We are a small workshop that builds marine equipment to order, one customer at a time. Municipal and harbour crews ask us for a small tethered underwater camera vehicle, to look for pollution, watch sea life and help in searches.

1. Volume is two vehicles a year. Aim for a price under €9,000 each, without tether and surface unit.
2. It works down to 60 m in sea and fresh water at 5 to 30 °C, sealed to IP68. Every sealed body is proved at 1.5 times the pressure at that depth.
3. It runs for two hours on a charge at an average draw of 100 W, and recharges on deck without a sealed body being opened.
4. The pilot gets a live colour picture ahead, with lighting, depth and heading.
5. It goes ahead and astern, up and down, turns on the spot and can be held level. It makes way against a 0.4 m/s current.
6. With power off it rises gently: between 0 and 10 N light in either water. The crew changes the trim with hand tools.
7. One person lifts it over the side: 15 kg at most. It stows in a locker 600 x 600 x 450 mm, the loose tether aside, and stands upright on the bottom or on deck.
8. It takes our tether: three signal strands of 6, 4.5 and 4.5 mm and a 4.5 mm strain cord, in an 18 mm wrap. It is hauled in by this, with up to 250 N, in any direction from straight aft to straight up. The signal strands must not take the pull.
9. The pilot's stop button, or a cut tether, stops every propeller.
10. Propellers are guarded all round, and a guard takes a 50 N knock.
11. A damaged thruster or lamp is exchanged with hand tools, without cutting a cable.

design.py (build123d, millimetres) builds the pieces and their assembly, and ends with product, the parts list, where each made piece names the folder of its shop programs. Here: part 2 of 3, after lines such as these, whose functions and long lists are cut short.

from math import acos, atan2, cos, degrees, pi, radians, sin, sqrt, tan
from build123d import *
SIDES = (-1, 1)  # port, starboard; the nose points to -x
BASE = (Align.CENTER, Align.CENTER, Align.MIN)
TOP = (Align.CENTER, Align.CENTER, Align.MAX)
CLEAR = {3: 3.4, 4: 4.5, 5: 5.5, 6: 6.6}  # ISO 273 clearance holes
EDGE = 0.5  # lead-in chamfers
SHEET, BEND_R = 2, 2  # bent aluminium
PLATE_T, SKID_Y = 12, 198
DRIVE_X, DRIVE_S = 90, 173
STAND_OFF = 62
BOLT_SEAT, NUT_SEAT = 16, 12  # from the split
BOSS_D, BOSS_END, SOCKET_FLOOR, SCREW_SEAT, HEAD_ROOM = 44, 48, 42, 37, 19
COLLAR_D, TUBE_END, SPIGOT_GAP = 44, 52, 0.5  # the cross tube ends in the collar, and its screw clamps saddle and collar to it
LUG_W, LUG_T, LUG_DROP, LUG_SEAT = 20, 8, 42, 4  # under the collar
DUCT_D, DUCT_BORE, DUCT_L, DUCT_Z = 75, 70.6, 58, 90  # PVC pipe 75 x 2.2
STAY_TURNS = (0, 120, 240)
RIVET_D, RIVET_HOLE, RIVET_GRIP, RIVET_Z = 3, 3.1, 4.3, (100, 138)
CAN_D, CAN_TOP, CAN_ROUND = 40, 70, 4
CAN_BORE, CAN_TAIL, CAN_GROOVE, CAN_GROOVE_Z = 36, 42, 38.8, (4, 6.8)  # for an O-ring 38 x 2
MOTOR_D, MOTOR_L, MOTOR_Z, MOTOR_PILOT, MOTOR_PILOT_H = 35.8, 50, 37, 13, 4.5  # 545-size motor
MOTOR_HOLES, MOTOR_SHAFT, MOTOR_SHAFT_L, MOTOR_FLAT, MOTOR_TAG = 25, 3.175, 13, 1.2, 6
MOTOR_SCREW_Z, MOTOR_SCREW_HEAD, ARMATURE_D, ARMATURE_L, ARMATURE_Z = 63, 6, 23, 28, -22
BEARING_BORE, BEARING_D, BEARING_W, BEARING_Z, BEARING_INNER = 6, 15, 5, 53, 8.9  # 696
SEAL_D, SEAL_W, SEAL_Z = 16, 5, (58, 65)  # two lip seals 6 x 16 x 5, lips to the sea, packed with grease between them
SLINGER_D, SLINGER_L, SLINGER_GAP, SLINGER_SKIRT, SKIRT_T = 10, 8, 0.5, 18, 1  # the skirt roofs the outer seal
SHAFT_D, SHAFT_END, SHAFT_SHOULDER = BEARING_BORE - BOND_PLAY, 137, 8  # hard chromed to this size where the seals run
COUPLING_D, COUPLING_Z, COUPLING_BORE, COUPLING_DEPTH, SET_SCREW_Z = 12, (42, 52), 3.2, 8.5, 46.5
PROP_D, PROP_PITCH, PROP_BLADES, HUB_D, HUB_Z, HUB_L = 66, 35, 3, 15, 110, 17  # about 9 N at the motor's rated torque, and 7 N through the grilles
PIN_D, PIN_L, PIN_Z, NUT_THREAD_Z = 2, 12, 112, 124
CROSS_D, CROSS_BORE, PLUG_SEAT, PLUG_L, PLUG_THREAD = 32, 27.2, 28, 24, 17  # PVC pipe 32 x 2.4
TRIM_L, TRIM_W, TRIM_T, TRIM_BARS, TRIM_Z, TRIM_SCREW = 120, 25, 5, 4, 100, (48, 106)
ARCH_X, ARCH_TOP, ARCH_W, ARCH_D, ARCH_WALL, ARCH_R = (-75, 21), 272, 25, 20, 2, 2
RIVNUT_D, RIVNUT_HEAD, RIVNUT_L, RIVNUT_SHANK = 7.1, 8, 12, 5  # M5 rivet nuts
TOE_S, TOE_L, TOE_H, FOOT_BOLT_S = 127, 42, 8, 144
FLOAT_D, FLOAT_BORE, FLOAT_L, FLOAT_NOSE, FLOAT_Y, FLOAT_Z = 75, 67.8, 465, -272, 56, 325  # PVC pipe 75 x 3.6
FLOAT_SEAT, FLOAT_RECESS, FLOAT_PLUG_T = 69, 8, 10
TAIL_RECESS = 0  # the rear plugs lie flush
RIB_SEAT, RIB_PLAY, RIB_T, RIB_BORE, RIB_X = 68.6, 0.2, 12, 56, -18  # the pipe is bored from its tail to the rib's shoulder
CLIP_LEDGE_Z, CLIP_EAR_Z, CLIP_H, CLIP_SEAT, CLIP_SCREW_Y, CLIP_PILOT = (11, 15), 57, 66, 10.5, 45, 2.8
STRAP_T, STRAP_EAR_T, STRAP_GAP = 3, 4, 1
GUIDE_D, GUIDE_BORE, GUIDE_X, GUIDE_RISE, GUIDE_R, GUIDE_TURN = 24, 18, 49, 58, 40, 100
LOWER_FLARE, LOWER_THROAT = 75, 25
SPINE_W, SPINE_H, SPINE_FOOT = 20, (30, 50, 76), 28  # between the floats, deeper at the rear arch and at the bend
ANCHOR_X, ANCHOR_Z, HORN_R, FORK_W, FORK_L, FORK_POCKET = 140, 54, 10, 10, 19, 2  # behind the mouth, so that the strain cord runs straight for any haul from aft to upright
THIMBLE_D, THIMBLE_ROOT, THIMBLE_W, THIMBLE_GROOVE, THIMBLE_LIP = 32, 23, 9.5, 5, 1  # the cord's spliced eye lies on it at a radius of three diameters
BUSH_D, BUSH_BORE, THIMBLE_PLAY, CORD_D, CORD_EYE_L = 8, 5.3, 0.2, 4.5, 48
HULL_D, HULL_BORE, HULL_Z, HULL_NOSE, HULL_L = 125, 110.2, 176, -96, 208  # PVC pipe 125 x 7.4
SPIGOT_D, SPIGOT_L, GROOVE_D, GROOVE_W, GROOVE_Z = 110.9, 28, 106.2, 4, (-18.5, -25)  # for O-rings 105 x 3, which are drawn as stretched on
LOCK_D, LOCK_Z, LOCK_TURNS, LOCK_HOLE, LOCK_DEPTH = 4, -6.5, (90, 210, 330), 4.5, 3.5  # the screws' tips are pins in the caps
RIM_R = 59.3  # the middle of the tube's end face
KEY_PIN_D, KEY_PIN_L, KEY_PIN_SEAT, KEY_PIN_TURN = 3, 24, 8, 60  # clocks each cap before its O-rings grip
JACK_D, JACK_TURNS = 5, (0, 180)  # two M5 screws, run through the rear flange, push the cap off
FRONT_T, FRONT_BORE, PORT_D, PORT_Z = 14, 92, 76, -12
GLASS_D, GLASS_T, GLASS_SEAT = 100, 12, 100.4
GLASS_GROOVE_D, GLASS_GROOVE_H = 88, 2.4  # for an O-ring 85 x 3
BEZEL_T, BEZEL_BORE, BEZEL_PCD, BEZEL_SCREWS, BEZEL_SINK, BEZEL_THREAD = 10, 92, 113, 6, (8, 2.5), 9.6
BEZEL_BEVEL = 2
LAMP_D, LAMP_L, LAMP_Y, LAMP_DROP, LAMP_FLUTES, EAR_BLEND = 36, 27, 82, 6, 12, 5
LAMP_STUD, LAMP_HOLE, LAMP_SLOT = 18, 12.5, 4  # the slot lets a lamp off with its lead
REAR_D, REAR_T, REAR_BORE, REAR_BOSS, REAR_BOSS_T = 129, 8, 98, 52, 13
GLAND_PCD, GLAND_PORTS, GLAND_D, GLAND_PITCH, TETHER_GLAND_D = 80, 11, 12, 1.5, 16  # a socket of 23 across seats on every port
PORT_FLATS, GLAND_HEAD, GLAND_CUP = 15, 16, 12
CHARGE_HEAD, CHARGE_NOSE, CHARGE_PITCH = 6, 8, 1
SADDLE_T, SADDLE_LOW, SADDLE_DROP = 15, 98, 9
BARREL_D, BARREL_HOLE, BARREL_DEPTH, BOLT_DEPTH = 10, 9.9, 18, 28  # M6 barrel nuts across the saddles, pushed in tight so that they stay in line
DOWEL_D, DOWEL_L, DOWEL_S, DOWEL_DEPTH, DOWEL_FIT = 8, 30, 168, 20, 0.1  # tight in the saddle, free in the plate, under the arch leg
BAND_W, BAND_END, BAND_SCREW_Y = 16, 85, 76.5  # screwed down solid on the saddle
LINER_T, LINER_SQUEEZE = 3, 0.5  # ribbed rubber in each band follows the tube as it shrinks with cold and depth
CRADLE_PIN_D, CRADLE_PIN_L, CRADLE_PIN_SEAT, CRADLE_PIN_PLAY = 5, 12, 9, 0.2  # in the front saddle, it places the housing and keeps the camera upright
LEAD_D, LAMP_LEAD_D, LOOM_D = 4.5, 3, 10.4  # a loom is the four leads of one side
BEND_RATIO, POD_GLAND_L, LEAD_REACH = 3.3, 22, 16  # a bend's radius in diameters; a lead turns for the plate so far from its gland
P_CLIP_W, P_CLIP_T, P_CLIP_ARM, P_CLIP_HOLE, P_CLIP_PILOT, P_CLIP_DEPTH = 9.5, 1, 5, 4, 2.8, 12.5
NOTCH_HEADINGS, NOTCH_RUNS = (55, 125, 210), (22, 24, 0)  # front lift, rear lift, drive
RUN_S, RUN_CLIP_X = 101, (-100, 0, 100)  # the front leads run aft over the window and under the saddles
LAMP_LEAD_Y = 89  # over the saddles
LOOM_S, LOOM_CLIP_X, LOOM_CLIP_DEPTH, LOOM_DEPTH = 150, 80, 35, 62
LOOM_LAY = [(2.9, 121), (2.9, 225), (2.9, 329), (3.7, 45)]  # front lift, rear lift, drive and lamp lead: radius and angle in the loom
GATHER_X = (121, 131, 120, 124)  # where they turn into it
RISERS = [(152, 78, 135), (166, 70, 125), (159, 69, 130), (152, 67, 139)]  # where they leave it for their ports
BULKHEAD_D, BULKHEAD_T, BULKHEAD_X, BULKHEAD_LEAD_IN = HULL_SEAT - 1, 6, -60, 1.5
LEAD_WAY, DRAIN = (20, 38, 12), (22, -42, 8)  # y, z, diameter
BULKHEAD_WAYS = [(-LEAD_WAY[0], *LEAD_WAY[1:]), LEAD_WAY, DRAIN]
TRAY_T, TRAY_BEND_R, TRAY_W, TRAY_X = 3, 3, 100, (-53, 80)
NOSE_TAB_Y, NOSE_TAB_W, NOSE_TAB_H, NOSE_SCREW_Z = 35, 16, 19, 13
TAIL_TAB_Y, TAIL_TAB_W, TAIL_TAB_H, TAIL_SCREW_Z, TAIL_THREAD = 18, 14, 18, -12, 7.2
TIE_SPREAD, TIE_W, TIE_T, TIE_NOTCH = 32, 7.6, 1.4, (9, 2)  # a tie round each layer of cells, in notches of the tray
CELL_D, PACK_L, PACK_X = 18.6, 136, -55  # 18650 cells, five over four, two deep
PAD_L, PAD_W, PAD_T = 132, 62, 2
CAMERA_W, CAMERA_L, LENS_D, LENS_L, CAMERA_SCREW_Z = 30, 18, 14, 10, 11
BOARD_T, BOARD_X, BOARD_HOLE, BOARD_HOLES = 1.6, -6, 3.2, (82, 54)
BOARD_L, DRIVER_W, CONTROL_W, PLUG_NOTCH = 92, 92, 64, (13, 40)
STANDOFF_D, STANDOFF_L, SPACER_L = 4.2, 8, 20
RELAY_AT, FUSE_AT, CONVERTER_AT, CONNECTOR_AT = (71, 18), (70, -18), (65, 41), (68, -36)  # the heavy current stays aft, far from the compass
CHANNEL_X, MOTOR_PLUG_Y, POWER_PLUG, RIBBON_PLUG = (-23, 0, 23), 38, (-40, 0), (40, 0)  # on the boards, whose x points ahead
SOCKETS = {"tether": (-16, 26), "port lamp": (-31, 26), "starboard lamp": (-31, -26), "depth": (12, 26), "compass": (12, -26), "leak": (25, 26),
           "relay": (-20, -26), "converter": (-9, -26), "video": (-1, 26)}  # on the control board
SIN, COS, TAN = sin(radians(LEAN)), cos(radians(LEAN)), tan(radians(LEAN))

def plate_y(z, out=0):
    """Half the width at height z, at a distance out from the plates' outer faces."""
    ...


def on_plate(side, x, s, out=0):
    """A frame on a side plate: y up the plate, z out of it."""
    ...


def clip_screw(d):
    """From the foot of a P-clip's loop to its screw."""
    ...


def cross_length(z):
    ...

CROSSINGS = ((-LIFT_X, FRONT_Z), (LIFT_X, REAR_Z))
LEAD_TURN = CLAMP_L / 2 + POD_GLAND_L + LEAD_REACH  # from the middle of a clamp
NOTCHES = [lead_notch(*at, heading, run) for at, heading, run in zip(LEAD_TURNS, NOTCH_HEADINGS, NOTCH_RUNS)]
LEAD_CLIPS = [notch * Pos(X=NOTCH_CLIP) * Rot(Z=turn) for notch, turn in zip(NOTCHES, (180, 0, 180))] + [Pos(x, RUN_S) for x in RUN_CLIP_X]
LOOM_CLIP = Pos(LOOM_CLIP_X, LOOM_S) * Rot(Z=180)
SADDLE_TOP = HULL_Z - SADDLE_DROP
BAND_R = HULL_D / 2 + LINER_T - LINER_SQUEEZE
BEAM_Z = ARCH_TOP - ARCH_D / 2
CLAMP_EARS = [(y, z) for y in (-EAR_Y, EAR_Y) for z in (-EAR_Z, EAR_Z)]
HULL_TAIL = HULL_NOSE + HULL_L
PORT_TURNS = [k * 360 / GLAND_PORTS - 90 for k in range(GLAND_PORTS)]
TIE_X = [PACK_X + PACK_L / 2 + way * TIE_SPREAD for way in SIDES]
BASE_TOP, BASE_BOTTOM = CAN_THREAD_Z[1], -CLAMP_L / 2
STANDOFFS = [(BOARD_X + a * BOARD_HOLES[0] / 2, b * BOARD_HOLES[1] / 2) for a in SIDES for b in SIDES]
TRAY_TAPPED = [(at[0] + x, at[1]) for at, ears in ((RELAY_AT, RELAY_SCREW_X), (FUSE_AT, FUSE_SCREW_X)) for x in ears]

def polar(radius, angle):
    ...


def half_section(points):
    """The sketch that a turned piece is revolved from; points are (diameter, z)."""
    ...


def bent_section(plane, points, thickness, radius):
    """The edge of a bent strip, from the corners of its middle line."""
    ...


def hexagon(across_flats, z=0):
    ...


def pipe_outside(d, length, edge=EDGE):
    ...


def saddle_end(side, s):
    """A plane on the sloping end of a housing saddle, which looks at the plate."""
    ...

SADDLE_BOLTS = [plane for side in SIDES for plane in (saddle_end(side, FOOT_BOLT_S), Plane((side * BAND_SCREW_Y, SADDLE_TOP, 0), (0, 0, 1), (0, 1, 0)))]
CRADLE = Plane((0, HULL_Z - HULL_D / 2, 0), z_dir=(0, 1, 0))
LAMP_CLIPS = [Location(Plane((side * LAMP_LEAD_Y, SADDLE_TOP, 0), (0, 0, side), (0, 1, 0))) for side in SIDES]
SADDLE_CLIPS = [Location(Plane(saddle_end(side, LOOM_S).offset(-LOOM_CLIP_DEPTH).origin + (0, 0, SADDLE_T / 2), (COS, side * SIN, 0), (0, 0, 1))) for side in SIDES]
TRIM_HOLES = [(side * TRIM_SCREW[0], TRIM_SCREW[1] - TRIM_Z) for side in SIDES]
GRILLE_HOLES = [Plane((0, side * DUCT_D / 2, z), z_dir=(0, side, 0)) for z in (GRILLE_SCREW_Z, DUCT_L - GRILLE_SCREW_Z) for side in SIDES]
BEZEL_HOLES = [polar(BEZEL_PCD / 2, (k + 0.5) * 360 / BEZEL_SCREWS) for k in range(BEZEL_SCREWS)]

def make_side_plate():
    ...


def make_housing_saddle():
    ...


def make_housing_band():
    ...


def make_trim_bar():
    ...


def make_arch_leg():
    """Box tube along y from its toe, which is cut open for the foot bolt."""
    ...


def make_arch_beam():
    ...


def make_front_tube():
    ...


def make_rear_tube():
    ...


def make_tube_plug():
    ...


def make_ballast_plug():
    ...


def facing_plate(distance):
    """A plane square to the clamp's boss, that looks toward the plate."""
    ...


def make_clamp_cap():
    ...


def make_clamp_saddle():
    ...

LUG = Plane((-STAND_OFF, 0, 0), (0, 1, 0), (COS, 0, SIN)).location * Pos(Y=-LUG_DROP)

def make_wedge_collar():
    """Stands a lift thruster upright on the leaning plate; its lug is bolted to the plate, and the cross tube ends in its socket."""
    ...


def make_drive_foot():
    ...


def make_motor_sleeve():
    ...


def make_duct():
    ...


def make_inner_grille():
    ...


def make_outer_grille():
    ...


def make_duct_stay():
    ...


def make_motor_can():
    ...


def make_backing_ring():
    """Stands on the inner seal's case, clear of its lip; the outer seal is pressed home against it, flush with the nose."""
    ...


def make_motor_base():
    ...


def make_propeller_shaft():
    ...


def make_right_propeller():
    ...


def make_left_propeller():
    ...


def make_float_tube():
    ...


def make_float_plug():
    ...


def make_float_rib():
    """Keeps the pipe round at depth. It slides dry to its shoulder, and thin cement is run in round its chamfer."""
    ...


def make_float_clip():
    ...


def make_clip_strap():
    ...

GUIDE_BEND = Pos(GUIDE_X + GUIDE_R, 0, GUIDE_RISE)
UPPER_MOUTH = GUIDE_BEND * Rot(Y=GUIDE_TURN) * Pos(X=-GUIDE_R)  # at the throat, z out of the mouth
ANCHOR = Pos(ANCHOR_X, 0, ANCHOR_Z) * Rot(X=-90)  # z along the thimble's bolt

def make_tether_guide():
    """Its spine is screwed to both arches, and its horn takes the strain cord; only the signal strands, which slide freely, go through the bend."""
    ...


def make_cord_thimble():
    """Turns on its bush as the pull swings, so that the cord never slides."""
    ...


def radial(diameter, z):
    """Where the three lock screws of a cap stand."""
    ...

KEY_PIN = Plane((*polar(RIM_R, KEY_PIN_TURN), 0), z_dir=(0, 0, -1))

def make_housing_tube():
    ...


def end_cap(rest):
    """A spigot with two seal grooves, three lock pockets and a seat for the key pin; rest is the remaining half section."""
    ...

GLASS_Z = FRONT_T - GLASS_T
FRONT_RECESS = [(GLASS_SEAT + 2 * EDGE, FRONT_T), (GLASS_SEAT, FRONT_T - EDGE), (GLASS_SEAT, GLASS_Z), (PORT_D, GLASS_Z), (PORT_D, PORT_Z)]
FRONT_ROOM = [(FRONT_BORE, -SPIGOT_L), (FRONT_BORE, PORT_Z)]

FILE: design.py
def make_front_cap():
    with BuildPart() as cap:
        add(end_cap(pipe_outside(HULL_D, FRONT_T) + FRONT_RECESS + FRONT_ROOM[::-1]))
        with BuildSketch(Plane.XY.offset(GLASS_Z)):
            Circle((GLASS_GROOVE_D + GROOVE_W) / 2)
            Circle((GLASS_GROOVE_D - GROOVE_W) / 2, mode=Mode.SUBTRACT)
        extrude(amount=-GLASS_GROOVE_H, mode=Mode.SUBTRACT)
        with Locations((0, 0, FRONT_T)), Locations(*BEZEL_HOLES):
            Hole(4 / 2, BEZEL_THREAD)
    return cap.part


def make_window():
    with BuildPart() as window:
        revolve(half_section([(0, 0), *pipe_outside(GLASS_D, GLASS_T), (0, GLASS_T)]), Axis.Z)
    return window.part


LAMPS = [(side * LAMP_Y, -LAMP_DROP) for side in SIDES]


def bezel_outline():
    with BuildSketch(mode=Mode.PRIVATE) as outline:
        Circle(HULL_D / 2)
        with Locations((0, -LAMP_DROP)):
            SlotCenterToCenter(2 * LAMP_Y, LAMP_D)
        fillet([v for v in vertices() if abs(Vector(v).length - HULL_D / 2) < 0.01], EAR_BLEND)
    return outline.sketch


def make_bezel():
    with BuildPart() as bezel:
        extrude(bezel_outline(), BEZEL_T)
        with Locations((0, 0, BEZEL_T)):
            CounterSinkHole(BEZEL_BORE / 2, BEZEL_BORE / 2 + BEZEL_BEVEL, BEZEL_T, 90)
            with Locations(*BEZEL_HOLES):
                CounterBoreHole(CLEAR[4] / 2, BEZEL_SINK[0] / 2, BEZEL_SINK[1])
            with Locations(*LAMPS):
                Hole(LAMP_HOLE / 2)
                Box(LAMP_SLOT, LAMP_D, BEZEL_T, align=(Align.CENTER, Align.MAX, Align.MAX), mode=Mode.SUBTRACT)
    return bezel.part


REAR_FACE = [(REAR_BOSS, REAR_T), (REAR_BOSS, REAR_BOSS_T - EDGE), (REAR_BOSS - 2 * EDGE, REAR_BOSS_T)]
PORTS = [polar(GLAND_PCD / 2, turn) for turn in PORT_TURNS]
JACK_HOLES = [polar(RIM_R, turn) for turn in JACK_TURNS]
TAIL_SCREWS = [(side * TAIL_TAB_Y, TAIL_SCREW_Z) for side in SIDES]


def make_rear_cap():
    with BuildPart() as cap:
        add(end_cap(pipe_outside(REAR_D, REAR_T) + REAR_FACE + [(0, REAR_BOSS_T), (0, 0), (REAR_BORE, 0), (REAR_BORE, -SPIGOT_L)]))
        Hole(TETHER_GLAND_D / 2)
        with Locations(*PORTS):
            Hole(GLAND_D / 2)
        with Locations(*JACK_HOLES):
            Hole(JACK_D / 2)
        with Locations(*TAIL_SCREWS):
            Hole(4 / 2, TAIL_THREAD)
    return cap.part


# ---- Inside the housing

NOSE_SCREWS = [(side * NOSE_TAB_Y, NOSE_SCREW_Z) for side in SIDES]
TIE_NOTCHES = [(x, side * TRAY_W / 2) for x in TIE_X for side in SIDES]
CAMERA_SCREWS = [(0, way * CAMERA_SCREW_Z) for way in SIDES]


def make_tray():
    """Carries the electronics above and the battery below, and leads their heat to the rear cap."""
    middle = TRAY_T / 2
    nose = [(TRAY_X[0], middle), (BULKHEAD_X + middle, middle), (BULKHEAD_X + middle, NOSE_TAB_H)]
    tail = [(TRAY_X[1], middle), (HULL_TAIL - middle, middle), (HULL_TAIL - middle, -TAIL_TAB_H)]
    with BuildPart() as tray:
        with Locations((sum(TRAY_X) / 2, 0)):
            Box(TRAY_X[1] - TRAY_X[0], TRAY_W, TRAY_T, align=BASE)
        with Locations(*TIE_NOTCHES):
            Box(TIE_NOTCH[0], 2 * TIE_NOTCH[1], TRAY_T, align=BASE, mode=Mode.SUBTRACT)
        for side in SIDES:
            extrude(bent_section(Plane.XZ.offset(side * NOSE_TAB_Y), nose, TRAY_T, TRAY_BEND_R), NOSE_TAB_W / 2, both=True)
            extrude(bent_section(Plane.XZ.offset(side * TAIL_TAB_Y), tail, TRAY_T, TRAY_BEND_R), TAIL_TAB_W / 2, both=True)
        for x, screws, d in ((BULKHEAD_X, NOSE_SCREWS, 3), (HULL_TAIL, TAIL_SCREWS, CLEAR[4])):
            with Locations(Plane.YZ.offset(x)), Locations(*screws):
                Hole(d / 2, TRAY_T)
        for places, d in ((STANDOFFS, STANDOFF_D), (TRAY_TAPPED, 3)):
            with Locations(*places):
                Hole(d / 2, TRAY_T)
    return tray.part


def make_battery_pad():
    with BuildPart() as pad:
        with BuildSketch():
            RectangleRounded(PAD_L, PAD_W, 4)
        extrude(amount=PAD_T)
    return pad.part


def make_bulkhead():
    with BuildPart() as bulkhead:
        Cylinder(BULKHEAD_D / 2, BULKHEAD_T, align=BASE)
        chamfer(edges().filter_by(GeomType.CIRCLE), BULKHEAD_LEAD_IN)
        with Locations(*NOSE_SCREWS, *CAMERA_SCREWS):
            Hole(CLEAR[3] / 2)
        for y, z, d in BULKHEAD_WAYS:
            with Locations((y, z)):
                Hole(d / 2)
    return bulkhead.part


CORNERS = ((-1, -1), (1, -1), (1, 1), (-1, 1))
DRIVER_OUTLINE = [(a * BOARD_L / 2, b * DRIVER_W / 2) for a, b in CORNERS]
CONTROL_OUTLINE = [(a * BOARD_L / 2, b * CONTROL_W / 2) for a, b in CORNERS] + [(x - BOARD_L / 2, b * PLUG_NOTCH[1] / 2) for x, b in ((0, 1), (PLUG_NOTCH[0], 1), (PLUG_NOTCH[0], -1), (0, -1))]


def circuit_board(outline):
    with BuildPart() as board:
        with BuildSketch():
            Polygon(*outline, align=None)
        extrude(amount=BOARD_T)
        with GridLocations(*BOARD_HOLES, 2, 2):
            Hole(BOARD_HOLE / 2)
    return board.part


def make_driver_board():
    return circuit_board(DRIVER_OUTLINE)


def make_control_board():
    return circuit_board(CONTROL_OUTLINE)


# ---- Bought parts

SOCKET_HEAD = {3: (5.5, 3, 2.5)}  # head diameter, head height, key
BUTTON_HEAD = {3: (5.7, 1.65, 2), 4: (7.6, 2.2, 2.5), 5: (9.5, 2.75, 3), 6: (10.5, 3.3, 4)}
PAN_HEAD = {3: (5.6, 2.4), 3.5: (7, 2.6), 5: (9.5, 3.7)}
LOCK_NUT = {5: (8, 4.7, 6.2), 6: (10, 5.2, 7)}  # across flats, hexagon height, height
WASHER_D, WASHER_BORE, WASHER_T = 18, 6.4, 1.6  # ISO 7093, M6
PLAIN_WASHER = {5: (10, 5.3, 1), 6: (12, 6.4, 1.6)}  # ISO 7089: diameter, bore, thickness


def shank(d, length):
    return [(0, -length), (0.8 * d, -length), (d, 0.1 * d - length), (d, 0)]


def socket_screw(d, length):
    head, high, key = SOCKET_HEAD[d]
    with BuildPart() as screw:
        revolve(half_section(shank(d, length) + [(head, 0), (head, 0.9 * high), (0.9 * head, high), (0, high)]), Axis.Z)
        extrude(hexagon(key, high), -0.55 * high, mode=Mode.SUBTRACT)
    return screw.part


def button_screw(d, length):
    head, high, key = BUTTON_HEAD[d]
    with BuildPart() as screw:
        with BuildSketch(Plane.XZ):
            with BuildLine():
                Polyline((0.2 * head + 0.2, high), (0, high), *[(a / 2, z) for a, z in shank(d, length)], (head / 2, 0), (head / 2, 0.15 * high))
                RadiusArc((0.2 * head + 0.2, high), (head / 2, 0.15 * high), 0.6 * head)
            make_face()
        revolve(axis=Axis.Z)
        extrude(hexagon(key, high), -0.6 * high, mode=Mode.SUBTRACT)
    return screw.part


def pan_screw(d, length):
    head, high = PAN_HEAD[d]
    with BuildPart() as screw:
        revolve(half_section(shank(d, length) + [(head, 0), (head, high), (0, high)]), Axis.Z)
        fillet(faces().sort_by(Axis.Z)[-1].edges(), high / 2)
        with Locations((0, 0, high)), PolarLocations(0, 2, angular_range=180):
            Box(0.5 * head, 0.2 * d, 0.55 * high, align=TOP, mode=Mode.SUBTRACT)
    return screw.part


def lock_nut(d):
    flats, hexagon_h, high = LOCK_NUT[d]
    with BuildPart() as nut:
        extrude(hexagon(flats), hexagon_h)
        revolve(half_section([(0, 0), (0.94 * flats, 0), (0.94 * flats, hexagon_h), (0.8 * flats, high), (0, high)]), Axis.Z)
        Hole(d / 2)
    return nut.part


def ring(d, bore, high, z=0):
    with BuildPart() as part:
        revolve(half_section([(bore, z), (d, z), (d, z + high), (bore, z + high)]), Axis.Z)
    return part.part


def o_ring(bore, cord):
    with BuildPart() as seal:
        Torus((bore + cord) / 2, cord / 2)
    return seal.part


def gland(d, flats, nut, length, bore, stud=8):
    with BuildPart() as body:
        revolve(half_section([(0, -stud), (d, -stud), (d, 0), (0.8 * flats, 0), (0.8 * flats, 5.5), (nut, 5.5), (nut, length - 5), (0.8 * flats, length), (0, length)]), Axis.Z)
        extrude(hexagon(flats), 3.5)
        Hole(bore / 2)
    return body.part


def penetrator(d, flats, stud, jacket, cores):
    """The cable's jacket ends in the cup, where its bared cores are cast in epoxy; the cast is not drawn"""
    with BuildPart() as body:
        Cylinder(d / 2, stud, align=TOP)
        extrude(hexagon(flats), GLAND_HEAD)
        with Locations((0, 0, GLAND_HEAD)):
            CounterBoreHole(cores / 2, jacket / 2, GLAND_CUP)
    return body.part


def port_fitting(head, bore=0, nose=0):
    """A hexagon head on an M12 x 1.5 stud, sealed by its own O-ring."""
    with BuildPart() as body:
        Cylinder(GLAND_D / 2, REAR_T, align=TOP)
        extrude(hexagon(PORT_FLATS), head)
        Cylinder(GLAND_D / 2, head + nose, align=BASE)
        if bore:
            with Locations((0, 0, head + nose)):
                Hole(bore / 2, 2)
    return body.part


def make_vent_plug():
    """A spring-loaded relief valve, which blows off through its crown; its inside is not drawn"""
    with BuildPart() as valve:
        add(port_fitting(10, nose=7))
        with Locations(Plane.YZ), Locations((0, 13.5)):
            Hole(3 / 2)
    return valve.part


def make_charge_cap():
    with BuildPart() as cap:
        revolve(half_section([(0, 0), *pipe_outside(16, CHARGE_NOSE + 4), (0, CHARGE_NOSE + 4)]), Axis.Z)
        Hole(GLAND_D / 2, CHARGE_NOSE + 1)
    return cap.part


def make_barrel_nut():
    with BuildPart() as nut:
        with Locations(Plane.YZ):
            Cylinder(BARREL_D / 2, SADDLE_T)
        Hole(6 / 2)
        with Locations((SADDLE_T / 2, 0, 0)):
            Box(3, 1.2, BARREL_D, mode=Mode.SUBTRACT)
    return nut.part


def make_band_liner():
    with BuildPart() as liner:
        add(ring(2 * BAND_R, 2 * (BAND_R - LINER_T), BAND_W, -BAND_W / 2))
        split(bisect_by=Plane.XZ, keep=Keep.BOTTOM)
    return liner.part  # without its ribs


def p_clip(d):
    """A size under its lead, and drawn as shut on it, with its two tabs as one"""
    arm = clip_screw(d).position.Y
    with BuildPart() as clip:
        with BuildSketch(Plane.YZ):
            Rectangle(arm + P_CLIP_W / 2, 2 * P_CLIP_T, align=(Align.MIN, Align.MIN))
            with Locations((0, d / 2 + P_CLIP_T)):
                Circle(d / 2 + P_CLIP_T)
                Circle(d / 2, mode=Mode.SUBTRACT)
        extrude(amount=P_CLIP_W / 2, both=True)
        with Locations(clip_screw(d)):
            Hole(P_CLIP_HOLE / 2)
    return clip.part


def make_rivet():
    with BuildPart() as rivet:
        with BuildSketch(Plane.XZ):
            with BuildLine():
                RadiusArc((0, 1.8), (2.6, 0), 2.8)
                Polyline((2.6, 0), (RIVET_D / 2, 0), (RIVET_D / 2, -RIVET_GRIP), (2.6, -RIVET_GRIP))
                RadiusArc((2.6, -RIVET_GRIP), (0, -RIVET_GRIP - 1.8), 2.8)
                Line((0, -RIVET_GRIP - 1.8), (0, 1.8))
            make_face()
        revolve(axis=Axis.Z)
    return rivet.part


def make_set_screw():
    with BuildPart() as screw:
        revolve(half_section(shank(3, 4) + [(0, 0)]), Axis.Z)
        extrude(hexagon(1.5), -1.5, mode=Mode.SUBTRACT)
    return screw.part


def dowel(d, length):
    with BuildPart() as pin:
        Cylinder(d / 2, length, align=BASE)
        chamfer(edges().filter_by(GeomType.CIRCLE), d / 10)
    return pin.part


def make_sand_ring():
    with BuildPart() as slinger:
        revolve(half_section([(SHAFT_D, 0), (SLINGER_SKIRT, 0), (SLINGER_SKIRT, SKIRT_T), (SLINGER_D, SKIRT_T), (SLINGER_D, SLINGER_L), (SHAFT_D, SLINGER_L)]), Axis.Z)
    return slinger.part


def make_motor():
    with BuildPart() as case:
        Cylinder(MOTOR_D / 2, MOTOR_L, align=TOP)
        fillet(edges().filter_by(GeomType.CIRCLE), 1.5)
        Cylinder(MOTOR_PILOT / 2, MOTOR_PILOT_H, align=BASE)
        with Locations((0, 0, -MOTOR_L)), GridLocations(0, 26, 1, 2):
            Box(3, 0.6, MOTOR_TAG, align=TOP)
        with GridLocations(MOTOR_HOLES, 0, 2, 1):
            Hole(3 / 2, 4.5)
        Hole(MOTOR_SHAFT / 2 + 0.03, MOTOR_L - 2)
        with Locations((0, 0, ARMATURE_Z)):
            Cylinder(ARMATURE_D / 2 + 0.4, ARMATURE_L + 2, mode=Mode.SUBTRACT)
    return case.part


def make_motor_rotor():
    with BuildPart() as rotor:
        with Locations((0, 0, MOTOR_SHAFT_L)):
            Cylinder(MOTOR_SHAFT / 2, MOTOR_SHAFT_L + MOTOR_L - 2.1, align=TOP)
        with Locations((0, 0, ARMATURE_Z)):
            Cylinder(ARMATURE_D / 2, ARMATURE_L)
        with Locations((MOTOR_FLAT + 1, 0, MOTOR_PILOT_H + 1)):
            Box(2, MOTOR_SHAFT, MOTOR_SHAFT_L, align=BASE, mode=Mode.SUBTRACT)
    return rotor.part


def make_shaft_seal():
    with BuildPart() as seal:
        revolve(half_section([(SEAL_D + 0.2, 0), (SEAL_D + 0.2, SEAL_W), (13, SEAL_W), (13, 1.5), (10.5, 1.5), (10, SEAL_W), (7.5, SEAL_W), (SHAFT_D - 0.3, 3.5), (9.5, 0)]), Axis.Z)
    return seal.part


def make_rivet_nut():
    with BuildPart() as nut:
        revolve(half_section([(6, 0), (RIVNUT_HEAD, 0), (RIVNUT_D, (RIVNUT_D - RIVNUT_HEAD) / 2), (RIVNUT_D, -RIVNUT_L), (5, -RIVNUT_L), (5, -RIVNUT_SHANK), (6, -RIVNUT_SHANK)]), Axis.Z)
    return nut.part  # without the fold that setting raises under the wall


def make_lamp_nut():
    with BuildPart() as nut:
        extrude(hexagon(18), 6)
        Hole(GLAND_D / 2)
    return nut.part


def make_lamp():
    with BuildPart() as lamp:
        Cylinder(LAMP_D / 2, LAMP_L, align=BASE)
        fillet(faces().sort_by(Axis.Z)[-1].edges(), 2)
        with PolarLocations(LAMP_D / 2 + 0.5, LAMP_FLUTES):
            Cylinder(2, LAMP_L - 5, align=BASE, mode=Mode.SUBTRACT)
        Cylinder(GLAND_D / 2, LAMP_STUD, align=TOP)
        with Locations((0, 0, LAMP_L)):
            Hole(LAMP_D / 2 - 4, 2)
    return lamp.part


def make_camera():
    with BuildPart() as camera:
        Box(CAMERA_W, CAMERA_W, CAMERA_L, align=BASE)
        fillet(edges().filter_by(Axis.Z), 3)
        Cylinder(LENS_D / 2, CAMERA_L + LENS_L, align=BASE)
        with Locations(*CAMERA_SCREWS):
            Hole(3 / 2, 5)
        with Locations((0, 0, CAMERA_L + LENS_L)):
            Hole(LENS_D / 2 - 2, 1)
    return camera.part


def pack_section(wrap=0, tray=False):
    """Five cells over four, with what is wrapped round them."""
    skin = CELL_D / 2 + 0.2
    upper, lower = (2 * CELL_D, -PAD_T - skin), (1.5 * CELL_D, -PAD_T - skin - CELL_D * sqrt(3) / 2)
    with BuildSketch(mode=Mode.PRIVATE) as section:
        Polygon((-upper[0], upper[1]), (-lower[0], lower[1]), lower, upper, align=None)
        offset(amount=skin + wrap)
        if tray:
            with Locations((0, (TRAY_T + upper[1]) / 2)):
                Rectangle(TRAY_W - 2 * TIE_NOTCH[1] + 2 * wrap, TRAY_T - upper[1] + 2 * wrap)
    return section.sketch


def make_battery():
    with BuildPart() as pack:
        extrude(pack_section(), PACK_L)
    return pack.part


def make_battery_tie():
    with BuildPart() as tie:
        extrude(pack_section(TIE_T, True), TIE_W)
        extrude(pack_section(0, True), TIE_W, mode=Mode.SUBTRACT)
    return tie.part  # without its ratchet head


def module(length, width, height, ears=()):
    """A moulded electrical unit on z = 0, with a screw ear at each x in ears."""
    with BuildPart() as unit:
        Box(length, width, height, align=BASE)
        fillet(edges().filter_by(Axis.Z), 1.5)
        for x in ears:
            with BuildSketch():
                with Locations((x / 2, 0)):
                    SlotCenterToCenter(abs(x), 8)
            extrude(amount=2)
            with Locations((x, 0)):
                Hole(CLEAR[3] / 2)
    return unit.part


def make_spacer():
    with BuildPart() as spacer:
        extrude(hexagon(5.5), SPACER_L)
        Cylinder(3 / 2, 6, align=TOP)
        with Locations((0, 0, SPACER_L)):
            Hole(3 / 2, 7)
    return spacer.part


def make_splice():
    with BuildPart() as pot:
        revolve(half_section([(5.5, -8), (10, -8), (28, -4), (28, 10), (18, 26), (5.5, 26)]), Axis.Z)
    return pot.part


# ---- Places

def along_x(x, y, z, way=1):
    """A frame whose z points aft (or ahead) and whose y points up."""
    return Location(Plane((x, y, z), (0, way, 0), (way, 0, 0)))


LIFTS = [Location(Plane((x, side * (plate_y(z) + STAND_OFF), z), (0, side, 0), (0, 0, 1))) for x, z in CROSSINGS for side in SIDES]
DRIVES = [Location(Plane(on_plate(side, DRIVE_X, DRIVE_S, STAND_OFF).position, (0, side * COS, SIN), (-1, 0, 0))) for side in SIDES]
THRUSTERS = LIFTS + DRIVES
AXES = ["front port lift", "front starboard lift", "rear port lift", "rear starboard lift", "port drive", "starboard drive"]
HANDS = [1, -1, -1, 1, 1, -1]
NOSE, TAIL = along_x(HULL_NOSE, 0, HULL_Z, -1), along_x(HULL_TAIL, 0, HULL_Z)
DECK = Pos(0, 0, HULL_Z + TRAY_T)
BULKHEAD = along_x(BULKHEAD_X - BULKHEAD_T, 0, HULL_Z)
BULKHEAD_FRONT = along_x(BULKHEAD_X - BULKHEAD_T, 0, HULL_Z, -1)
DRIVER = Pos(BOARD_X, 0, HULL_Z + STANDOFF_L) * Rot(Z=180)
CONTROL = DRIVER * Pos(Z=BOARD_T + SPACER_L)
PLATES = [on_plate(-1, 0, 0, -PLATE_T), on_plate(1, 0, 0) * Rot(Y=180)]
SADDLES = [along_x(x, 0, 0) for x in ARCH_X]
CLIPS = [along_x(x, side * FLOAT_Y, ARCH_TOP) for x in ARCH_X for side in SIDES]
FLOATS = [along_x(FLOAT_NOSE, side * FLOAT_Y, FLOAT_Z) for side in SIDES]
CROSS_TUBES = [Pos(x, cross_length(z) / 2, z) * Rot(X=90) for x, z in CROSSINGS]
TUBE_ENDS = [t * facing_plate(TUBE_END + PLUG_L).location * Rot(X=180) for t in LIFTS]
TRIM = along_x(ARCH_X[0] - SADDLE_T / 2, 0, TRIM_Z, -1)
GUIDE = Pos(ARCH_X[1], 0, ARCH_TOP)
ARCH_BOLTS = [(x, side * FLOAT_Y) for x in ARCH_X for side in SIDES] + [(x, 0) for x in ARCH_X]
SPLICE = along_x(236, -10, 214)
VENT_PORT, CHARGE_PORT, LAMP_PORT, MOTOR_PORTS, DEPTH_PORT = 0, 1, 2, (3, 5, 4), GLAND_PORTS - 1  # lamps and motors to starboard, and their twins to port
BALUN_AT, COMPASS_AT, LEAK_AT, DESICCANT_AT = (30, -8), (0, 35), (0, -47), (-30, -8)
POTTING_X = HULL_TAIL + REAR_T + GLAND_HEAD - GLAND_CUP  # where a lead's jacket ends


def on_inner_faces(clips):
    """The places of P-clips on the port plate, then on the starboard one."""
    return [plate * at * turn for plate, turn in zip(PLATES, (Rot(Y=180), Pos(Z=PLATE_T))) for at in clips]


P_CLIPS = {LEAD_D: on_inner_faces(LEAD_CLIPS), LOOM_D: on_inner_faces([LOOM_CLIP]) + [SADDLES[1] * at for at in SADDLE_CLIPS], LAMP_LEAD_D: [s * at for s in SADDLES for at in LAMP_CLIPS]}


def point(place, *local):
    return tuple(round(v, 3) for v in (place * Pos(*local)).position)


def way(place, *local):
    return tuple(round(v, 5) for v in (Location((0, 0, 0), place.orientation) * Pos(*local)).position)


def cable(d, finish, corners, thickest=0):
    """A cable along straights between the corners, bent at a little over three diameters, its own or those of the thickest beside it."""
    corners = [Vector(c) for c in corners]
    runs = [(b - a).normalized() for a, b in zip(corners, corners[1:])]
    through = [(corners[0], runs[0])]
    for corner, before, after in zip(corners[1:], runs, runs[1:]):
        half = radians(before.get_angle(after)) / 2
        radius = BEND_RATIO * max(d, thickest)
        if half > 0.02:
            middle = corner + (after - before).normalized() * radius * (1 / cos(half) - 1)
            through += [(corner - before * radius * tan(half), before), (middle, (before + after).normalized()), (corner + after * radius * tan(half), after)]
    through.append((corners[-1], runs[-1]))
    return {"d": d, "finish": finish, "through": [["frame", [round(v, 2) for v in p], [round(v, 4) for v in run]] for p, run in through]}


def slack(d, finish, points):
    """A cable that hangs in one smooth curve through the points."""
    points = [Vector(p) for p in points]
    runs = [(points[min(k + 1, len(points) - 1)] - points[max(k - 1, 0)]).normalized() for k in range(len(points))]
    return {"d": d, "finish": finish, "through": [["frame", [round(v, 2) for v in p], [round(v, 4) for v in run]] for p, run in zip(points, runs)]}


def inside(*points):
    """Points given from the housing's axis."""
    return [(x, y, z + HULL_Z) for x, y, z in points]


def socket(name, x=0, y=0, z=0):
    """A point off the top of a plug on the control board."""
    return point(CONTROL, SOCKETS[name][0] + x, SOCKETS[name][1] + y, BOARD_T + 7 + z)


def inboard(x, s, depth=LEAD_D / 2 + P_CLIP_T):
    """A point off the starboard plate's inner face."""
    return point(PLATES[1], x, s, PLATE_T + depth)


def loom(kind, port):
    """The corners of a starboard lead, from where it turns into the loom, round the service loop, to behind its port."""
    up, off = polar(*LOOM_LAY[kind])
    s, depth = LOOM_S + up, LOOM_D / 2 + P_CLIP_T + off
    saddle_x = ARCH_X[1] + SADDLE_T / 2 + depth
    return [inboard(GATHER_X[kind], s, depth), inboard(saddle_x, s, depth), inboard(saddle_x, s, LOOM_DEPTH - off), RISERS[kind], (RISERS[kind][0], port[0], HULL_Z + port[1])]


def motor_lead(number):
    """From a motor through its notch and clips to its penetrator; inside, its two cores run flat to their plug."""
    side, kind = SIDES[number % 2], number // 2
    place, notch, (y, z) = THRUSTERS[2 * kind + 1], NOTCHES[kind].position, PORTS[MOTOR_PORTS[kind]]
    slope = tan(radians(NOTCH_HEADINGS[kind]))
    along = [[(notch.X + (RUN_S - notch.Y) / slope, RUN_S), (GATHER_X[0], RUN_S)]] + [[(x, notch.Y + (x - notch.X) * slope)] for x in (GATHER_X[1], GATHER_X[2] + 10)]
    outside = [point(place, 0, 0, MOTOR_Z - MOTOR_L), point(place, 0, 0, -LEAD_TURN), inboard(notch.X, notch.Y), *[inboard(*at) for at in along[kind]], *loom(kind, (y, z))]
    plug = BOARD_X + CHANNEL_X[(2, 0, 1)[kind]]
    within = [[(104, y, z), (92, 39, 21), (72, 42, 27), (plug + 16, 42, 33), (plug, MOTOR_PLUG_Y, 33.5)],
              [(104, y, z), (90, 27, 36), (70, 34, 38), (plug + 16, 34, 39), (plug, MOTOR_PLUG_Y, 36)],
              [(102, y, z), (86, 35, 29), (68, 38, 34), (plug + 16, 37.5, 36.5), (plug, MOTOR_PLUG_Y, 35)]][kind]
    potted = (POTTING_X, y, HULL_Z + z)
    return [cable(LEAD_D, "black rubber", [(a, side * b, c) for a, b, c in outside + [potted]]),
            cable(2, "black plastic", [(a, side * b, c) for a, b, c in [potted] + inside(*within, (plug, MOTOR_PLUG_Y, 26))])]


def lamp_lead(side):
    y, z = PORTS[LAMP_PORT]
    stud, potted = HULL_NOSE - FRONT_T - BEZEL_T + LAMP_STUD, (POTTING_X, y, HULL_Z + z)
    level, first_clip = SADDLE_TOP + P_CLIP_T + LAMP_LEAD_D / 2, ARCH_X[0] - P_CLIP_W / 2
    outside = [(stud, LAMP_Y, HULL_Z - LAMP_DROP), (stud + 5, LAMP_Y, HULL_Z - LAMP_DROP), (first_clip - 4, LAMP_LEAD_Y, level), (GATHER_X[3], LAMP_LEAD_Y, level), *loom(3, (y, z)), potted]
    within = [potted] + inside((103, y, z), (103, 28, 8), (98, 19, 31), (84, 24, 39), (56, 29, 43), (40, 29, 44))
    name = "port lamp" if side < 0 else "starboard lamp"
    return [cable(LAMP_LEAD_D, "black rubber", [(a, side * b, c) for a, b, c in outside], LEAD_D),
            cable(1.5, "black plastic", [(a, side * b, c) for a, b, c in within] + [socket(name, 0, 0, 7), socket(name)])]


def power_leads():
    """Pack, connector, fuse, relay, driver board, and back by the connector to the pack."""
    (fuse_x, fuse_y), (relay_x, relay_y), (plug_x, plug_y) = FUSE_AT, RELAY_AT, CONNECTOR_AT
    inlet, tail, pole, level = BOARD_X - POWER_PLUG[0], PACK_X + PACK_L, 3.6, TRAY_T + 4
    fuse_top, relay_top, red, black = TRAY_T + 18, TRAY_T + 25, plug_y - pole, plug_y + pole
    routes = [*[(colour, [(tail, y, -17), (95, y, -17), (95, y, level), (plug_x + 12, y, level)]) for colour, y in (("red", red), ("black", black))],
              ("red", [(plug_x - 12, red, level), (43, red, level), (44, -34, 34), (fuse_x - 4, fuse_y, 34), (fuse_x - 4, fuse_y, fuse_top)]),
              ("red", [(fuse_x + 6, fuse_y, fuse_top), (fuse_x + 6, fuse_y, 40), (fuse_x + 6, relay_y - 9, 40), (fuse_x + 6, relay_y - 9, relay_top)]),
              ("red", [(relay_x - 8, relay_y - 9, relay_top), (relay_x - 8, relay_y - 9, 42), (inlet, pole, 42), (inlet, pole, 20)]),
              ("black", [(plug_x - 12, black, level), (44, black, level), (44, -26, 42), (inlet, -pole, 42), (inlet, -pole, 20)])]
    return [cable(3.5, f"{colour} plastic", inside(*route)) for colour, route in routes]

def inner_leads():
    """The light wiring on the tray; a grey lead holds all the cores of its plug, and is drawn as one"""
    way_y, way_z = LEAD_WAY[:2]
    (relay_x, relay_y), (converter_x, converter_y) = RELAY_AT, CONVERTER_AT
    ribbon, depth, charge, relay_top, converter_top = BOARD_X - RIBBON_PLUG[0], PORTS[DEPTH_PORT], PORTS[CHARGE_PORT], TRAY_T + 25, TRAY_T + 12
    to_sockets = {"tether": [(POTTING_X + REAR_BOSS_T - REAR_T, 0, 0), (101, 0, 0), (101, 0, 42), (80, -6, 47), (56, -16, 49), (26, -19, 48)],
                  "depth": [(HULL_TAIL, *depth), (102, *depth), (95, -5, -20), (95, -4, 38), (80, -2, 47), (56, -10, 51), (0, -14, 50)],
                  "relay": [(relay_x - 6, relay_y + 2, relay_top), (relay_x - 6, relay_y + 2, 46), (30, 20, 47)],
                  "video": [(-75, -27, 5), (-75, -27, 16), (-75, 2 - way_y, way_z), (-52, 2 - way_y, way_z), (-38, -18, 44), (-14, -16, 45)],
                  "compass": [(-68.5, 11, way_z + 2), (-68.5, way_y + 2, way_z + 2), (-52, way_y + 3, way_z + 2), (-34, 24, 46)],
                  "leak": [(-57, -12, -47), (-57, -22, -47), (-57, -22, 43), (-44, -24, 45)]}
    return [*[cable(2, "grey plastic", inside(*route) + [socket(name, 0, 0, 7), socket(name)]) for name, route in to_sockets.items()],
            cable(3, "grey plastic", inside((PACK_X + PACK_L, charge[0], -25), (91, charge[0], -25), (101, *charge), (HULL_TAIL, *charge))),
            cable(2.5, "black plastic", inside((-75, -CAMERA_W / 2, -5), (-75, -23, -5))),
            *[cable(1.5, f"{colour} plastic", route) for colour, k in (("red", -1), ("black", 1)) for route in (
                inside((converter_x - 8, converter_y - 3 + k, converter_top), (converter_x - 8, converter_y - 3 + k, 23), (48, 16 + k, 43), (36, 15 + k, 49), (16, 16 + k, 49))
                + [socket("converter", k, 0, 7 + k), socket("converter", k)],
                inside((converter_x - 3, converter_y - 3 + k, converter_top), (converter_x - 3, converter_y - 3 + k, 24), (52, 31 + k, 35), (52, 12 + k, 48), (40, 10 + k, 51), (-36, 18 + k, 50),
                       (-54, way_y - 1 + k, way_z - 3), (-78, way_y - 1 + k, way_z - 3), (-78, 22 + k, 8 - k), (-78, CAMERA_W / 2, 8 - k)))],
            cable(1, "grey plastic", inside((ribbon, 0, 18), (ribbon, 0, 24), (ribbon - 9, 0, 24), (ribbon - 9, 0, 45), (ribbon, 0, 45), (ribbon, 0, 40)))]


WRAP = [point(GUIDE * UPPER_MOUTH, 0, 0, 6), (200, -3, 343), (262, -15, 321), (380, -60, 280), (472, -100, 253), (534, -130, 229), (598, -160, 203), (653, -190, 175)]
TAPED_END = [point(GUIDE * UPPER_MOUTH, 0, 0, 12), (168, -1, 355)]  # the wrap ends in a thick band of tape
TRAIL = [WRAP[-1], (724, -230, 148), (810, -270, 120), (877, -305, 97), (935, -330, 91), (1022, -380, 79), (1090, -405, 57), (1156, -430, 25)]
STRANDS = [(6, "white plastic"), (4.5, "#d8cf6a plastic"), (4.5, "#5c7fd0 plastic"), (CORD_D, "black rubber")]  # commands, video, stop circuit, strain cord
STRAND_R, STRAND_TWIST = 4.2, 75


def twisted(number):
    """The points of one of the tether's four strands, from the surface to the floats."""
    line = TRAIL[::-1] + WRAP[-2:0:-1]
    return [Vector(p) + Vector(0, *polar(STRAND_R * (1.4 if k < len(TRAIL) - 1 else 1), 90 * number + STRAND_TWIST * (len(line) - k))) for k, p in enumerate(line)]


def strand(number):
    """A signal strand, from the surface through the guide and a slack loop to the splice; it slides in the guide and takes none of the pull."""
    across, up = polar(STRAND_R, 90 * number)
    points = twisted(number) + [point(GUIDE * UPPER_MOUTH, -up, across, 12)]
    points += [point(GUIDE * GUIDE_BEND * Rot(Y=turn), -GUIDE_R - up, across, 0) for turn in range(GUIDE_TURN, -1, -20)]
    points += [point(GUIDE, GUIDE_X - up, across, z) for z in (GUIDE_RISE - 16, LOWER_THROAT)]
    loops = [[(75, 4, 278), (90, 1, 261), (113, -7, 248), (142, -22, 229), (180, -38, 209), (230, -52, 204), (275, -54, 213), (305, -55, 222), (322, -48, 224), (329, -32, 223), (322, -16, 219), (308, -9, 215)],
             [(71, -1, 276), (86, -5, 258), (111, -15, 246), (140, -30, 226), (180, -44, 203), (230, -58, 197), (272, -59, 205), (302, -55, 214), (318, -48, 217), (325, -33, 216), (319, -18, 215), (306, -11, 216)],
             [(75, -5, 279), (90, -8, 263), (112, -15, 250), (140, -29, 231), (182, -46, 210), (235, -58, 198), (290, -64, 203), (317, -61, 210), (333, -52, 214), (339, -35, 216), (332, -18, 215), (314, -11, 213)]][number]
    return slack(*STRANDS[number], points + loops + [point(SPLICE, across / 2, up / 2, 60)])


def strain_cord():
    """It runs from the surface, leaves the wrap behind the floats, and ends in an eye that is spliced round the thimble and whipped."""
    radius, place = (THIMBLE_ROOT + CORD_D) / 2, GUIDE * ANCHOR
    throat, whipped = point(place, CORD_EYE_L, 0, 0), point(place, CORD_EYE_L + 20, 0, -2)
    leaves = degrees(acos(radius / CORD_EYE_L))
    turns = [leaves + k * (180 - leaves) / 3 for k in range(7)]
    eye = slack(*STRANDS[3], [throat, *[point(place, *polar(radius, turn), 0) for turn in turns], throat])
    for at, turn in zip(eye["through"], [turns[0], *turns, turns[-1]]):
        at[2] = way(place, *polar(1, turn + 90), 0)
    return [slack(*STRANDS[3], twisted(3)[:-1] + [whipped, throat]), eye, slack(2 * CORD_D, "black rubber", [whipped, throat])]


def binding(number):
    at, run = Vector(TRAIL[number]), (Vector(TRAIL[number + 1]) - Vector(TRAIL[number - 1])).normalized()
    return slack(16, "black rubber", [at - run * 9, at + run * 9])


def named(piece, *numbers):
    return [f"{piece}-{n}" for n in numbers]


def share(piece, each, owner):
    """The copies that belong to one of several owners, which have so many each."""
    return named(piece, *range(each * (owner - 1) + 1, each * owner + 1))


def put(copies, direction=None, travel=0):
    step = {"put": [copies] if isinstance(copies, str) else copies}
    return {**step, "from": direction, "travel": travel} if direction else step


if __name__ == "__main__":
    plate, saddle, band, liner, leg, beam = make_side_plate(), make_housing_saddle(), make_housing_band(), make_band_liner(), make_arch_leg(), make_arch_beam()
    plug, ballast, collar, foot, clamp_saddle, clamp_cap = make_tube_plug(), make_ballast_plug(), make_wedge_collar(), make_drive_foot(), make_clamp_saddle(), make_clamp_cap()
    sleeve, base, can, shaft, duct, stay = make_motor_sleeve(), make_motor_base(), make_motor_can(), make_propeller_shaft(), make_duct(), make_duct_stay()
    right, left, motor, rotor = make_right_propeller(), make_left_propeller(), make_motor(), make_motor_rotor()
    inner_grille, outer_grille = make_inner_grille(), make_outer_grille()
    float_tube, float_plug, rib, clip, strap = make_float_tube(), make_float_plug(), make_float_rib(), make_float_clip(), make_clip_strap()
    inner_ring, outer_ring = ring(BEARING_INNER, BEARING_BORE, BEARING_W), ring(BEARING_D, BEARING_INNER + 0.5, BEARING_W)
    seal, sand_ring, can_ring, cap_ring = make_shaft_seal(), make_sand_ring(), o_ring(38, 2), o_ring(GROOVE_D, 3)
    rivet, set_screw, pin, lamp, tie, spacer = make_rivet(), make_set_screw(), dowel(PIN_D, PIN_L), make_lamp(), make_battery_tie(), make_spacer()
    lead_gland, standoff, washer = gland(GLAND_D, 15, 16.8, POD_GLAND_L, 6), ring(STANDOFF_D, 3, STANDOFF_L), ring(WASHER_D, WASHER_BORE, WASHER_T)
    clamp_bolt, m5_nut, m6_nut, motor_screw, strap_screw = pan_screw(5, 35), lock_nut(5), lock_nut(6), socket_screw(3, 30), pan_screw(3.5, 13)
    foot_bolt, tube_screw, drive_bolt, band_screw = button_screw(6, 40), button_screw(6, 30), button_screw(6, 50), button_screw(6, 30)
    bezel_screw, lock_screw, tray_screw = button_screw(4, 16), button_screw(LOCK_D, 10), button_screw(4, 8)
    bulkhead_screw, board_screw, module_screw = pan_screw(3, 10), pan_screw(3, 6), pan_screw(3, 5)
    arch_bolt, rivet_nut, lamp_nut, trim_bar, trim_screw = pan_screw(5, 25), make_rivet_nut(), make_lamp_nut(), make_trim_bar(), button_screw(5, 45)
    barrel_nut, frame_dowel, key_pin, lug_bolt = make_barrel_nut(), dowel(DOWEL_D, DOWEL_L), dowel(KEY_PIN_D, KEY_PIN_L), button_screw(5, 25)
    m5_washer, m6_washer, cap_gland = ring(*PLAIN_WASHER[5]), ring(*PLAIN_WASHER[6]), penetrator(GLAND_D, PORT_FLATS, REAR_T, 5, 4.5)
    backing_ring, lead_clip, loom_clip, lamp_clip = make_backing_ring(), p_clip(LEAD_D), p_clip(LOOM_D), p_clip(LAMP_LEAD_D)

    assembly = Compound(children=[
        *[place * plate for place in PLATES],  # Side plate
        *[s * saddle for s in SADDLES],  # Housing saddle
        *[s * at.offset(-BARREL_DEPTH).location * barrel_nut for s in SADDLES for at in SADDLE_BOLTS],  # Barrel nut
        *[s * saddle_end(side, DOWEL_S).offset(-DOWEL_DEPTH).location * frame_dowel for s in SADDLES for side in SIDES],  # Frame dowel
        SADDLES[0] * CRADLE.offset(-CRADLE_PIN_SEAT).location * dowel(CRADLE_PIN_D, CRADLE_PIN_L),  # Cradle pin-1
        *[TRIM * Pos(Z=k * TRIM_T) * trim_bar for k in range(TRIM_BARS)],  # Trim bar
        *[TRIM * Pos(*at, TRIM_BARS * TRIM_T) * trim_screw for at in TRIM_HOLES],  # Trim screw
        *[TRIM * Pos(*at, -SADDLE_T) * Rot(X=180) * m5_washer for at in TRIM_HOLES],  # Trim washer
        *[TRIM * Pos(*at, -SADDLE_T - PLAIN_WASHER[5][2]) * Rot(X=180) * m5_nut for at in TRIM_HOLES],  # Trim nut
        *[along_x(x, 0, HULL_Z) * band for x in ARCH_X],  # Housing band
        *[along_x(x, 0, HULL_Z) * liner for x in ARCH_X],  # Band liner
        *[Pos(x, side * BAND_SCREW_Y, SADDLE_TOP + SHEET) * band_screw for x in ARCH_X for side in SIDES],  # Band screw
        *[on_plate(side, x, TOE_S, ARCH_D / 2) * leg for x in ARCH_X for side in SIDES],  # Arch leg
        *[Pos(x, 0, BEAM_Z) * beam for x in ARCH_X],  # Arch beam
        *[on_plate(side, x, FOOT_BOLT_S, ARCH_WALL) * m6_washer for x in ARCH_X for side in SIDES],  # Foot washer
        *[on_plate(side, x, FOOT_BOLT_S, ARCH_WALL + PLAIN_WASHER[6][2]) * foot_bolt for x in ARCH_X for side in SIDES],  # Foot bolt
        CROSS_TUBES[0] * make_front_tube(),  # Front tube-1
        CROSS_TUBES[1] * make_rear_tube(),  # Rear tube-1
        *[place * ballast for place in TUBE_ENDS[:2]],  # Ballast plug
        *[place * plug for place in TUBE_ENDS[2:]],  # Tube plug
        *[t * collar for t in LIFTS],  # Wedge collar
        *[t * LUG * Pos(Z=LUG_SEAT) * m5_nut for t in LIFTS],  # Lug nut
        *[t * LUG * Pos(Z=-PLATE_T) * Rot(X=180) * m5_washer for t in LIFTS],  # Lug washer
        *[t * LUG * Pos(Z=-PLATE_T - PLAIN_WASHER[5][2]) * Rot(X=180) * lug_bolt for t in LIFTS],  # Lug bolt
        *[t * Pos(X=-SCREW_SEAT) * Rot(Y=90) * washer for t in THRUSTERS],  # Saddle washer
        *[t * Pos(X=WASHER_T - SCREW_SEAT) * Rot(Y=90) * tube_screw for t in LIFTS],  # Tube screw
        *[t * Rot(X=90 + 90 * side) * foot for t, side in zip(DRIVES, SIDES)],  # Drive foot
        *[t * Pos(X=WASHER_T - SCREW_SEAT) * Rot(Y=90) * drive_bolt for t in DRIVES],  # Drive bolt
        *[t * facing_plate(STAND_OFF + PLATE_T).location * washer for t in DRIVES],  # Drive washer
        *[t * facing_plate(STAND_OFF + PLATE_T + WASHER_T).location * m6_nut for t in DRIVES],  # Drive nut
        *[t * clamp_saddle for t in THRUSTERS],  # Clamp saddle
        *[t * clamp_cap for t in THRUSTERS],  # Clamp cap
        *[t * Pos(BOLT_SEAT, y, z) * Rot(Y=90) * clamp_bolt for t in THRUSTERS for y, z in CLAMP_EARS],  # Clamp bolt
        *[t * Pos(-NUT_SEAT, y, z) * facing_plate(0).location * m5_nut for t in THRUSTERS for y, z in CLAMP_EARS],  # Clamp nut
        *[t * Pos(Z=BASE_BOTTOM) * sleeve for t in THRUSTERS],  # Motor sleeve
        *[t * base for t in THRUSTERS],  # Motor base
        *[t * Pos(Z=BASE_BOTTOM) * Rot(X=180) * lead_gland for t in THRUSTERS],  # Motor gland
        *[t * can for t in THRUSTERS],  # Motor can
        *[t * Pos(Z=sum(CAN_GROOVE_Z) / 2) * can_ring for t in THRUSTERS],  # Can O-ring
        *[t * Pos(Z=MOTOR_Z) * motor for t in THRUSTERS],  # Motor
        *[t * Pos(Z=MOTOR_Z) * rotor for t in THRUSTERS],  # Motor rotor
        *[t * Pos(side * MOTOR_HOLES / 2, 0, MOTOR_SCREW_Z) * motor_screw for t in THRUSTERS for side in SIDES],  # Motor screw
        *[t * shaft for t in THRUSTERS],  # Propeller shaft
        *[t * Pos(MOTOR_FLAT + 4, 0, SET_SCREW_Z) * Rot(Y=90) * set_screw for t in THRUSTERS],  # Set screw
        *[t * Pos(Z=BEARING_Z) * inner_ring for t in THRUSTERS],  # Bearing inner ring
        *[t * Pos(Z=BEARING_Z) * outer_ring for t in THRUSTERS],  # Bearing outer ring
        *[t * Pos(Z=z) * seal for t in THRUSTERS for z in SEAL_Z],  # Shaft seal
        *[t * Pos(Z=SEAL_Z[0] + SEAL_W) * backing_ring for t in THRUSTERS],  # Backing ring
        *[t * Pos(Z=CAN_TOP + SLINGER_GAP) * sand_ring for t in THRUSTERS],  # Sand ring
        *[t * Pos(-PIN_L / 2, 0, PIN_Z) * Rot(Y=90) * pin for t in THRUSTERS],  # Drive pin
        *[t * Pos(Z=HUB_Z) * right for t, hand in zip(THRUSTERS, HANDS) if hand > 0],  # Right propeller
        *[t * Pos(Z=HUB_Z) * left for t, hand in zip(THRUSTERS, HANDS) if hand < 0],  # Left propeller
        *[t * Pos(Z=HUB_Z + HUB_L) * m5_nut for t in THRUSTERS],  # Propeller nut
        *[t * Pos(Z=DUCT_Z) * duct for t in THRUSTERS],  # Duct
        *[t * Rot(Z=turn) * stay for t in THRUSTERS for turn in STAY_TURNS],  # Duct stay
        *[t * Rot(Z=turn) * Pos(DUCT_D / 2 + SHEET, 0, z) * Rot(Y=90) * rivet for t in THRUSTERS for turn in STAY_TURNS for z in RIVET_Z],  # Duct rivet
        *[t * Pos(Z=DUCT_Z) * Rot(X=180) * inner_grille for t in THRUSTERS],  # Inner grille
        *[t * Pos(Z=DUCT_Z + DUCT_L) * outer_grille for t in THRUSTERS],  # Outer grille
        *[t * Pos(Z=DUCT_Z) * at.location * strap_screw for t in THRUSTERS for at in GRILLE_HOLES],  # Grille screw
        *[f * float_tube for f in FLOATS],  # Float tube
        *[f * Pos(Z=z) * float_plug for f in FLOATS for z in (FLOAT_RECESS, FLOAT_L - TAIL_RECESS - FLOAT_PLUG_T)],  # Float plug
        *[f * Pos(Z=RIB_X - FLOAT_NOSE) * rib for f in FLOATS],  # Float rib
        *[c * clip for c in CLIPS],  # Float clip
        *[c * strap for c in CLIPS],  # Clip strap
        *[c * Pos(side * CLIP_SCREW_Y, CLIP_H + STRAP_GAP + STRAP_EAR_T) * Rot(X=-90) * strap_screw for c in CLIPS for side in SIDES],  # Strap screw
        GUIDE * make_tether_guide(),  # Tether guide-1
        GUIDE * ANCHOR * Pos(Z=-THIMBLE_W / 2) * make_cord_thimble(),  # Cord thimble-1
        GUIDE * ANCHOR * Pos(Z=-FORK_W / 2) * ring(BUSH_D, BUSH_BORE, FORK_W),  # Thimble bush-1
        GUIDE * ANCHOR * Pos(Z=-SPINE_W / 2) * Rot(X=180) * lug_bolt,  # Thimble bolt-1
        GUIDE * ANCHOR * Pos(Z=SPINE_W / 2 - FORK_POCKET) * m5_nut,  # Thimble nut-1
        *[Pos(x, y, ARCH_TOP + CLIP_SEAT) * arch_bolt for x, y in ARCH_BOLTS],  # Arch bolt
        *[Pos(x, y, ARCH_TOP) * rivet_nut for x, y in ARCH_BOLTS],  # Rivet nut
        along_x(HULL_NOSE, 0, HULL_Z) * make_housing_tube(),  # Housing tube-1
        NOSE * make_front_cap(),  # Front cap-1
        NOSE * Pos(Z=GLASS_Z - GLASS_GROOVE_H / 2) * o_ring(85, 3),  # Window O-ring-1
        NOSE * Pos(Z=GLASS_Z) * make_window(),  # Window-1
        NOSE * Pos(Z=FRONT_T) * make_bezel(),  # Bezel-1
        *[NOSE * Pos(*at, FRONT_T + BEZEL_T - BEZEL_SINK[1]) * bezel_screw for at in BEZEL_HOLES],  # Bezel screw
        *[NOSE * Pos(*at, FRONT_T + BEZEL_T) * lamp for at in LAMPS],  # Lamp
        *[NOSE * Pos(*at, FRONT_T) * Rot(X=180) * lamp_nut for at in LAMPS],  # Lamp nut
        TAIL * make_rear_cap(),  # Rear cap-1
        *[end * Pos(Z=z + GROOVE_W / 2) * cap_ring for end in (NOSE, TAIL) for z in GROOVE_Z],  # Cap O-ring
        *[end * at.location * lock_screw for end in (NOSE, TAIL) for at in radial(HULL_D, LOCK_Z)],  # Lock screw
        *[end * KEY_PIN.offset(-KEY_PIN_SEAT).location * key_pin for end in (NOSE, TAIL)],  # Key pin
        *[TAIL * Pos(*at, REAR_T) * cap_gland for at in PORTS[LAMP_PORT:DEPTH_PORT]],  # Cap gland
        TAIL * Pos(Z=REAR_BOSS_T) * penetrator(TETHER_GLAND_D, 19, REAR_BOSS_T, 6, 5.5),  # Tether gland-1
        TAIL * Pos(*PORTS[DEPTH_PORT], REAR_T) * port_fitting(9, 4),  # Depth sensor-1
        TAIL * Pos(*PORTS[VENT_PORT], REAR_T) * make_vent_plug(),  # Vent plug-1
        TAIL * Pos(*PORTS[CHARGE_PORT], REAR_T) * port_fitting(CHARGE_HEAD, 8, CHARGE_NOSE),  # Charge socket-1
        TAIL * Pos(*PORTS[CHARGE_PORT], REAR_T + CHARGE_HEAD) * make_charge_cap(),  # Charge cap-1
        Pos(Z=HULL_Z) * make_tray(),  # Tray-1
        *[TAIL * Pos(*at, -TRAY_T) * Rot(X=180) * tray_screw for at in TAIL_SCREWS],  # Tray screw
        BULKHEAD * make_bulkhead(),  # Bulkhead-1
        *[BULKHEAD_FRONT * Pos(*at) * bulkhead_screw for at in NOSE_SCREWS],  # Bulkhead screw
        BULKHEAD_FRONT * make_camera(),  # Camera-1
        *[BULKHEAD * Pos(*at, BULKHEAD_T) * bulkhead_screw for at in CAMERA_SCREWS],  # Camera screw
        BULKHEAD_FRONT * Pos(*BALUN_AT) * module(14, 26, 14),  # Video balun-1
        BULKHEAD_FRONT * Pos(*COMPASS_AT) * module(22, 16, 5),  # Compass-1
        BULKHEAD * Pos(*LEAK_AT, BULKHEAD_T) * module(24, 10, 4),  # Leak probe-1
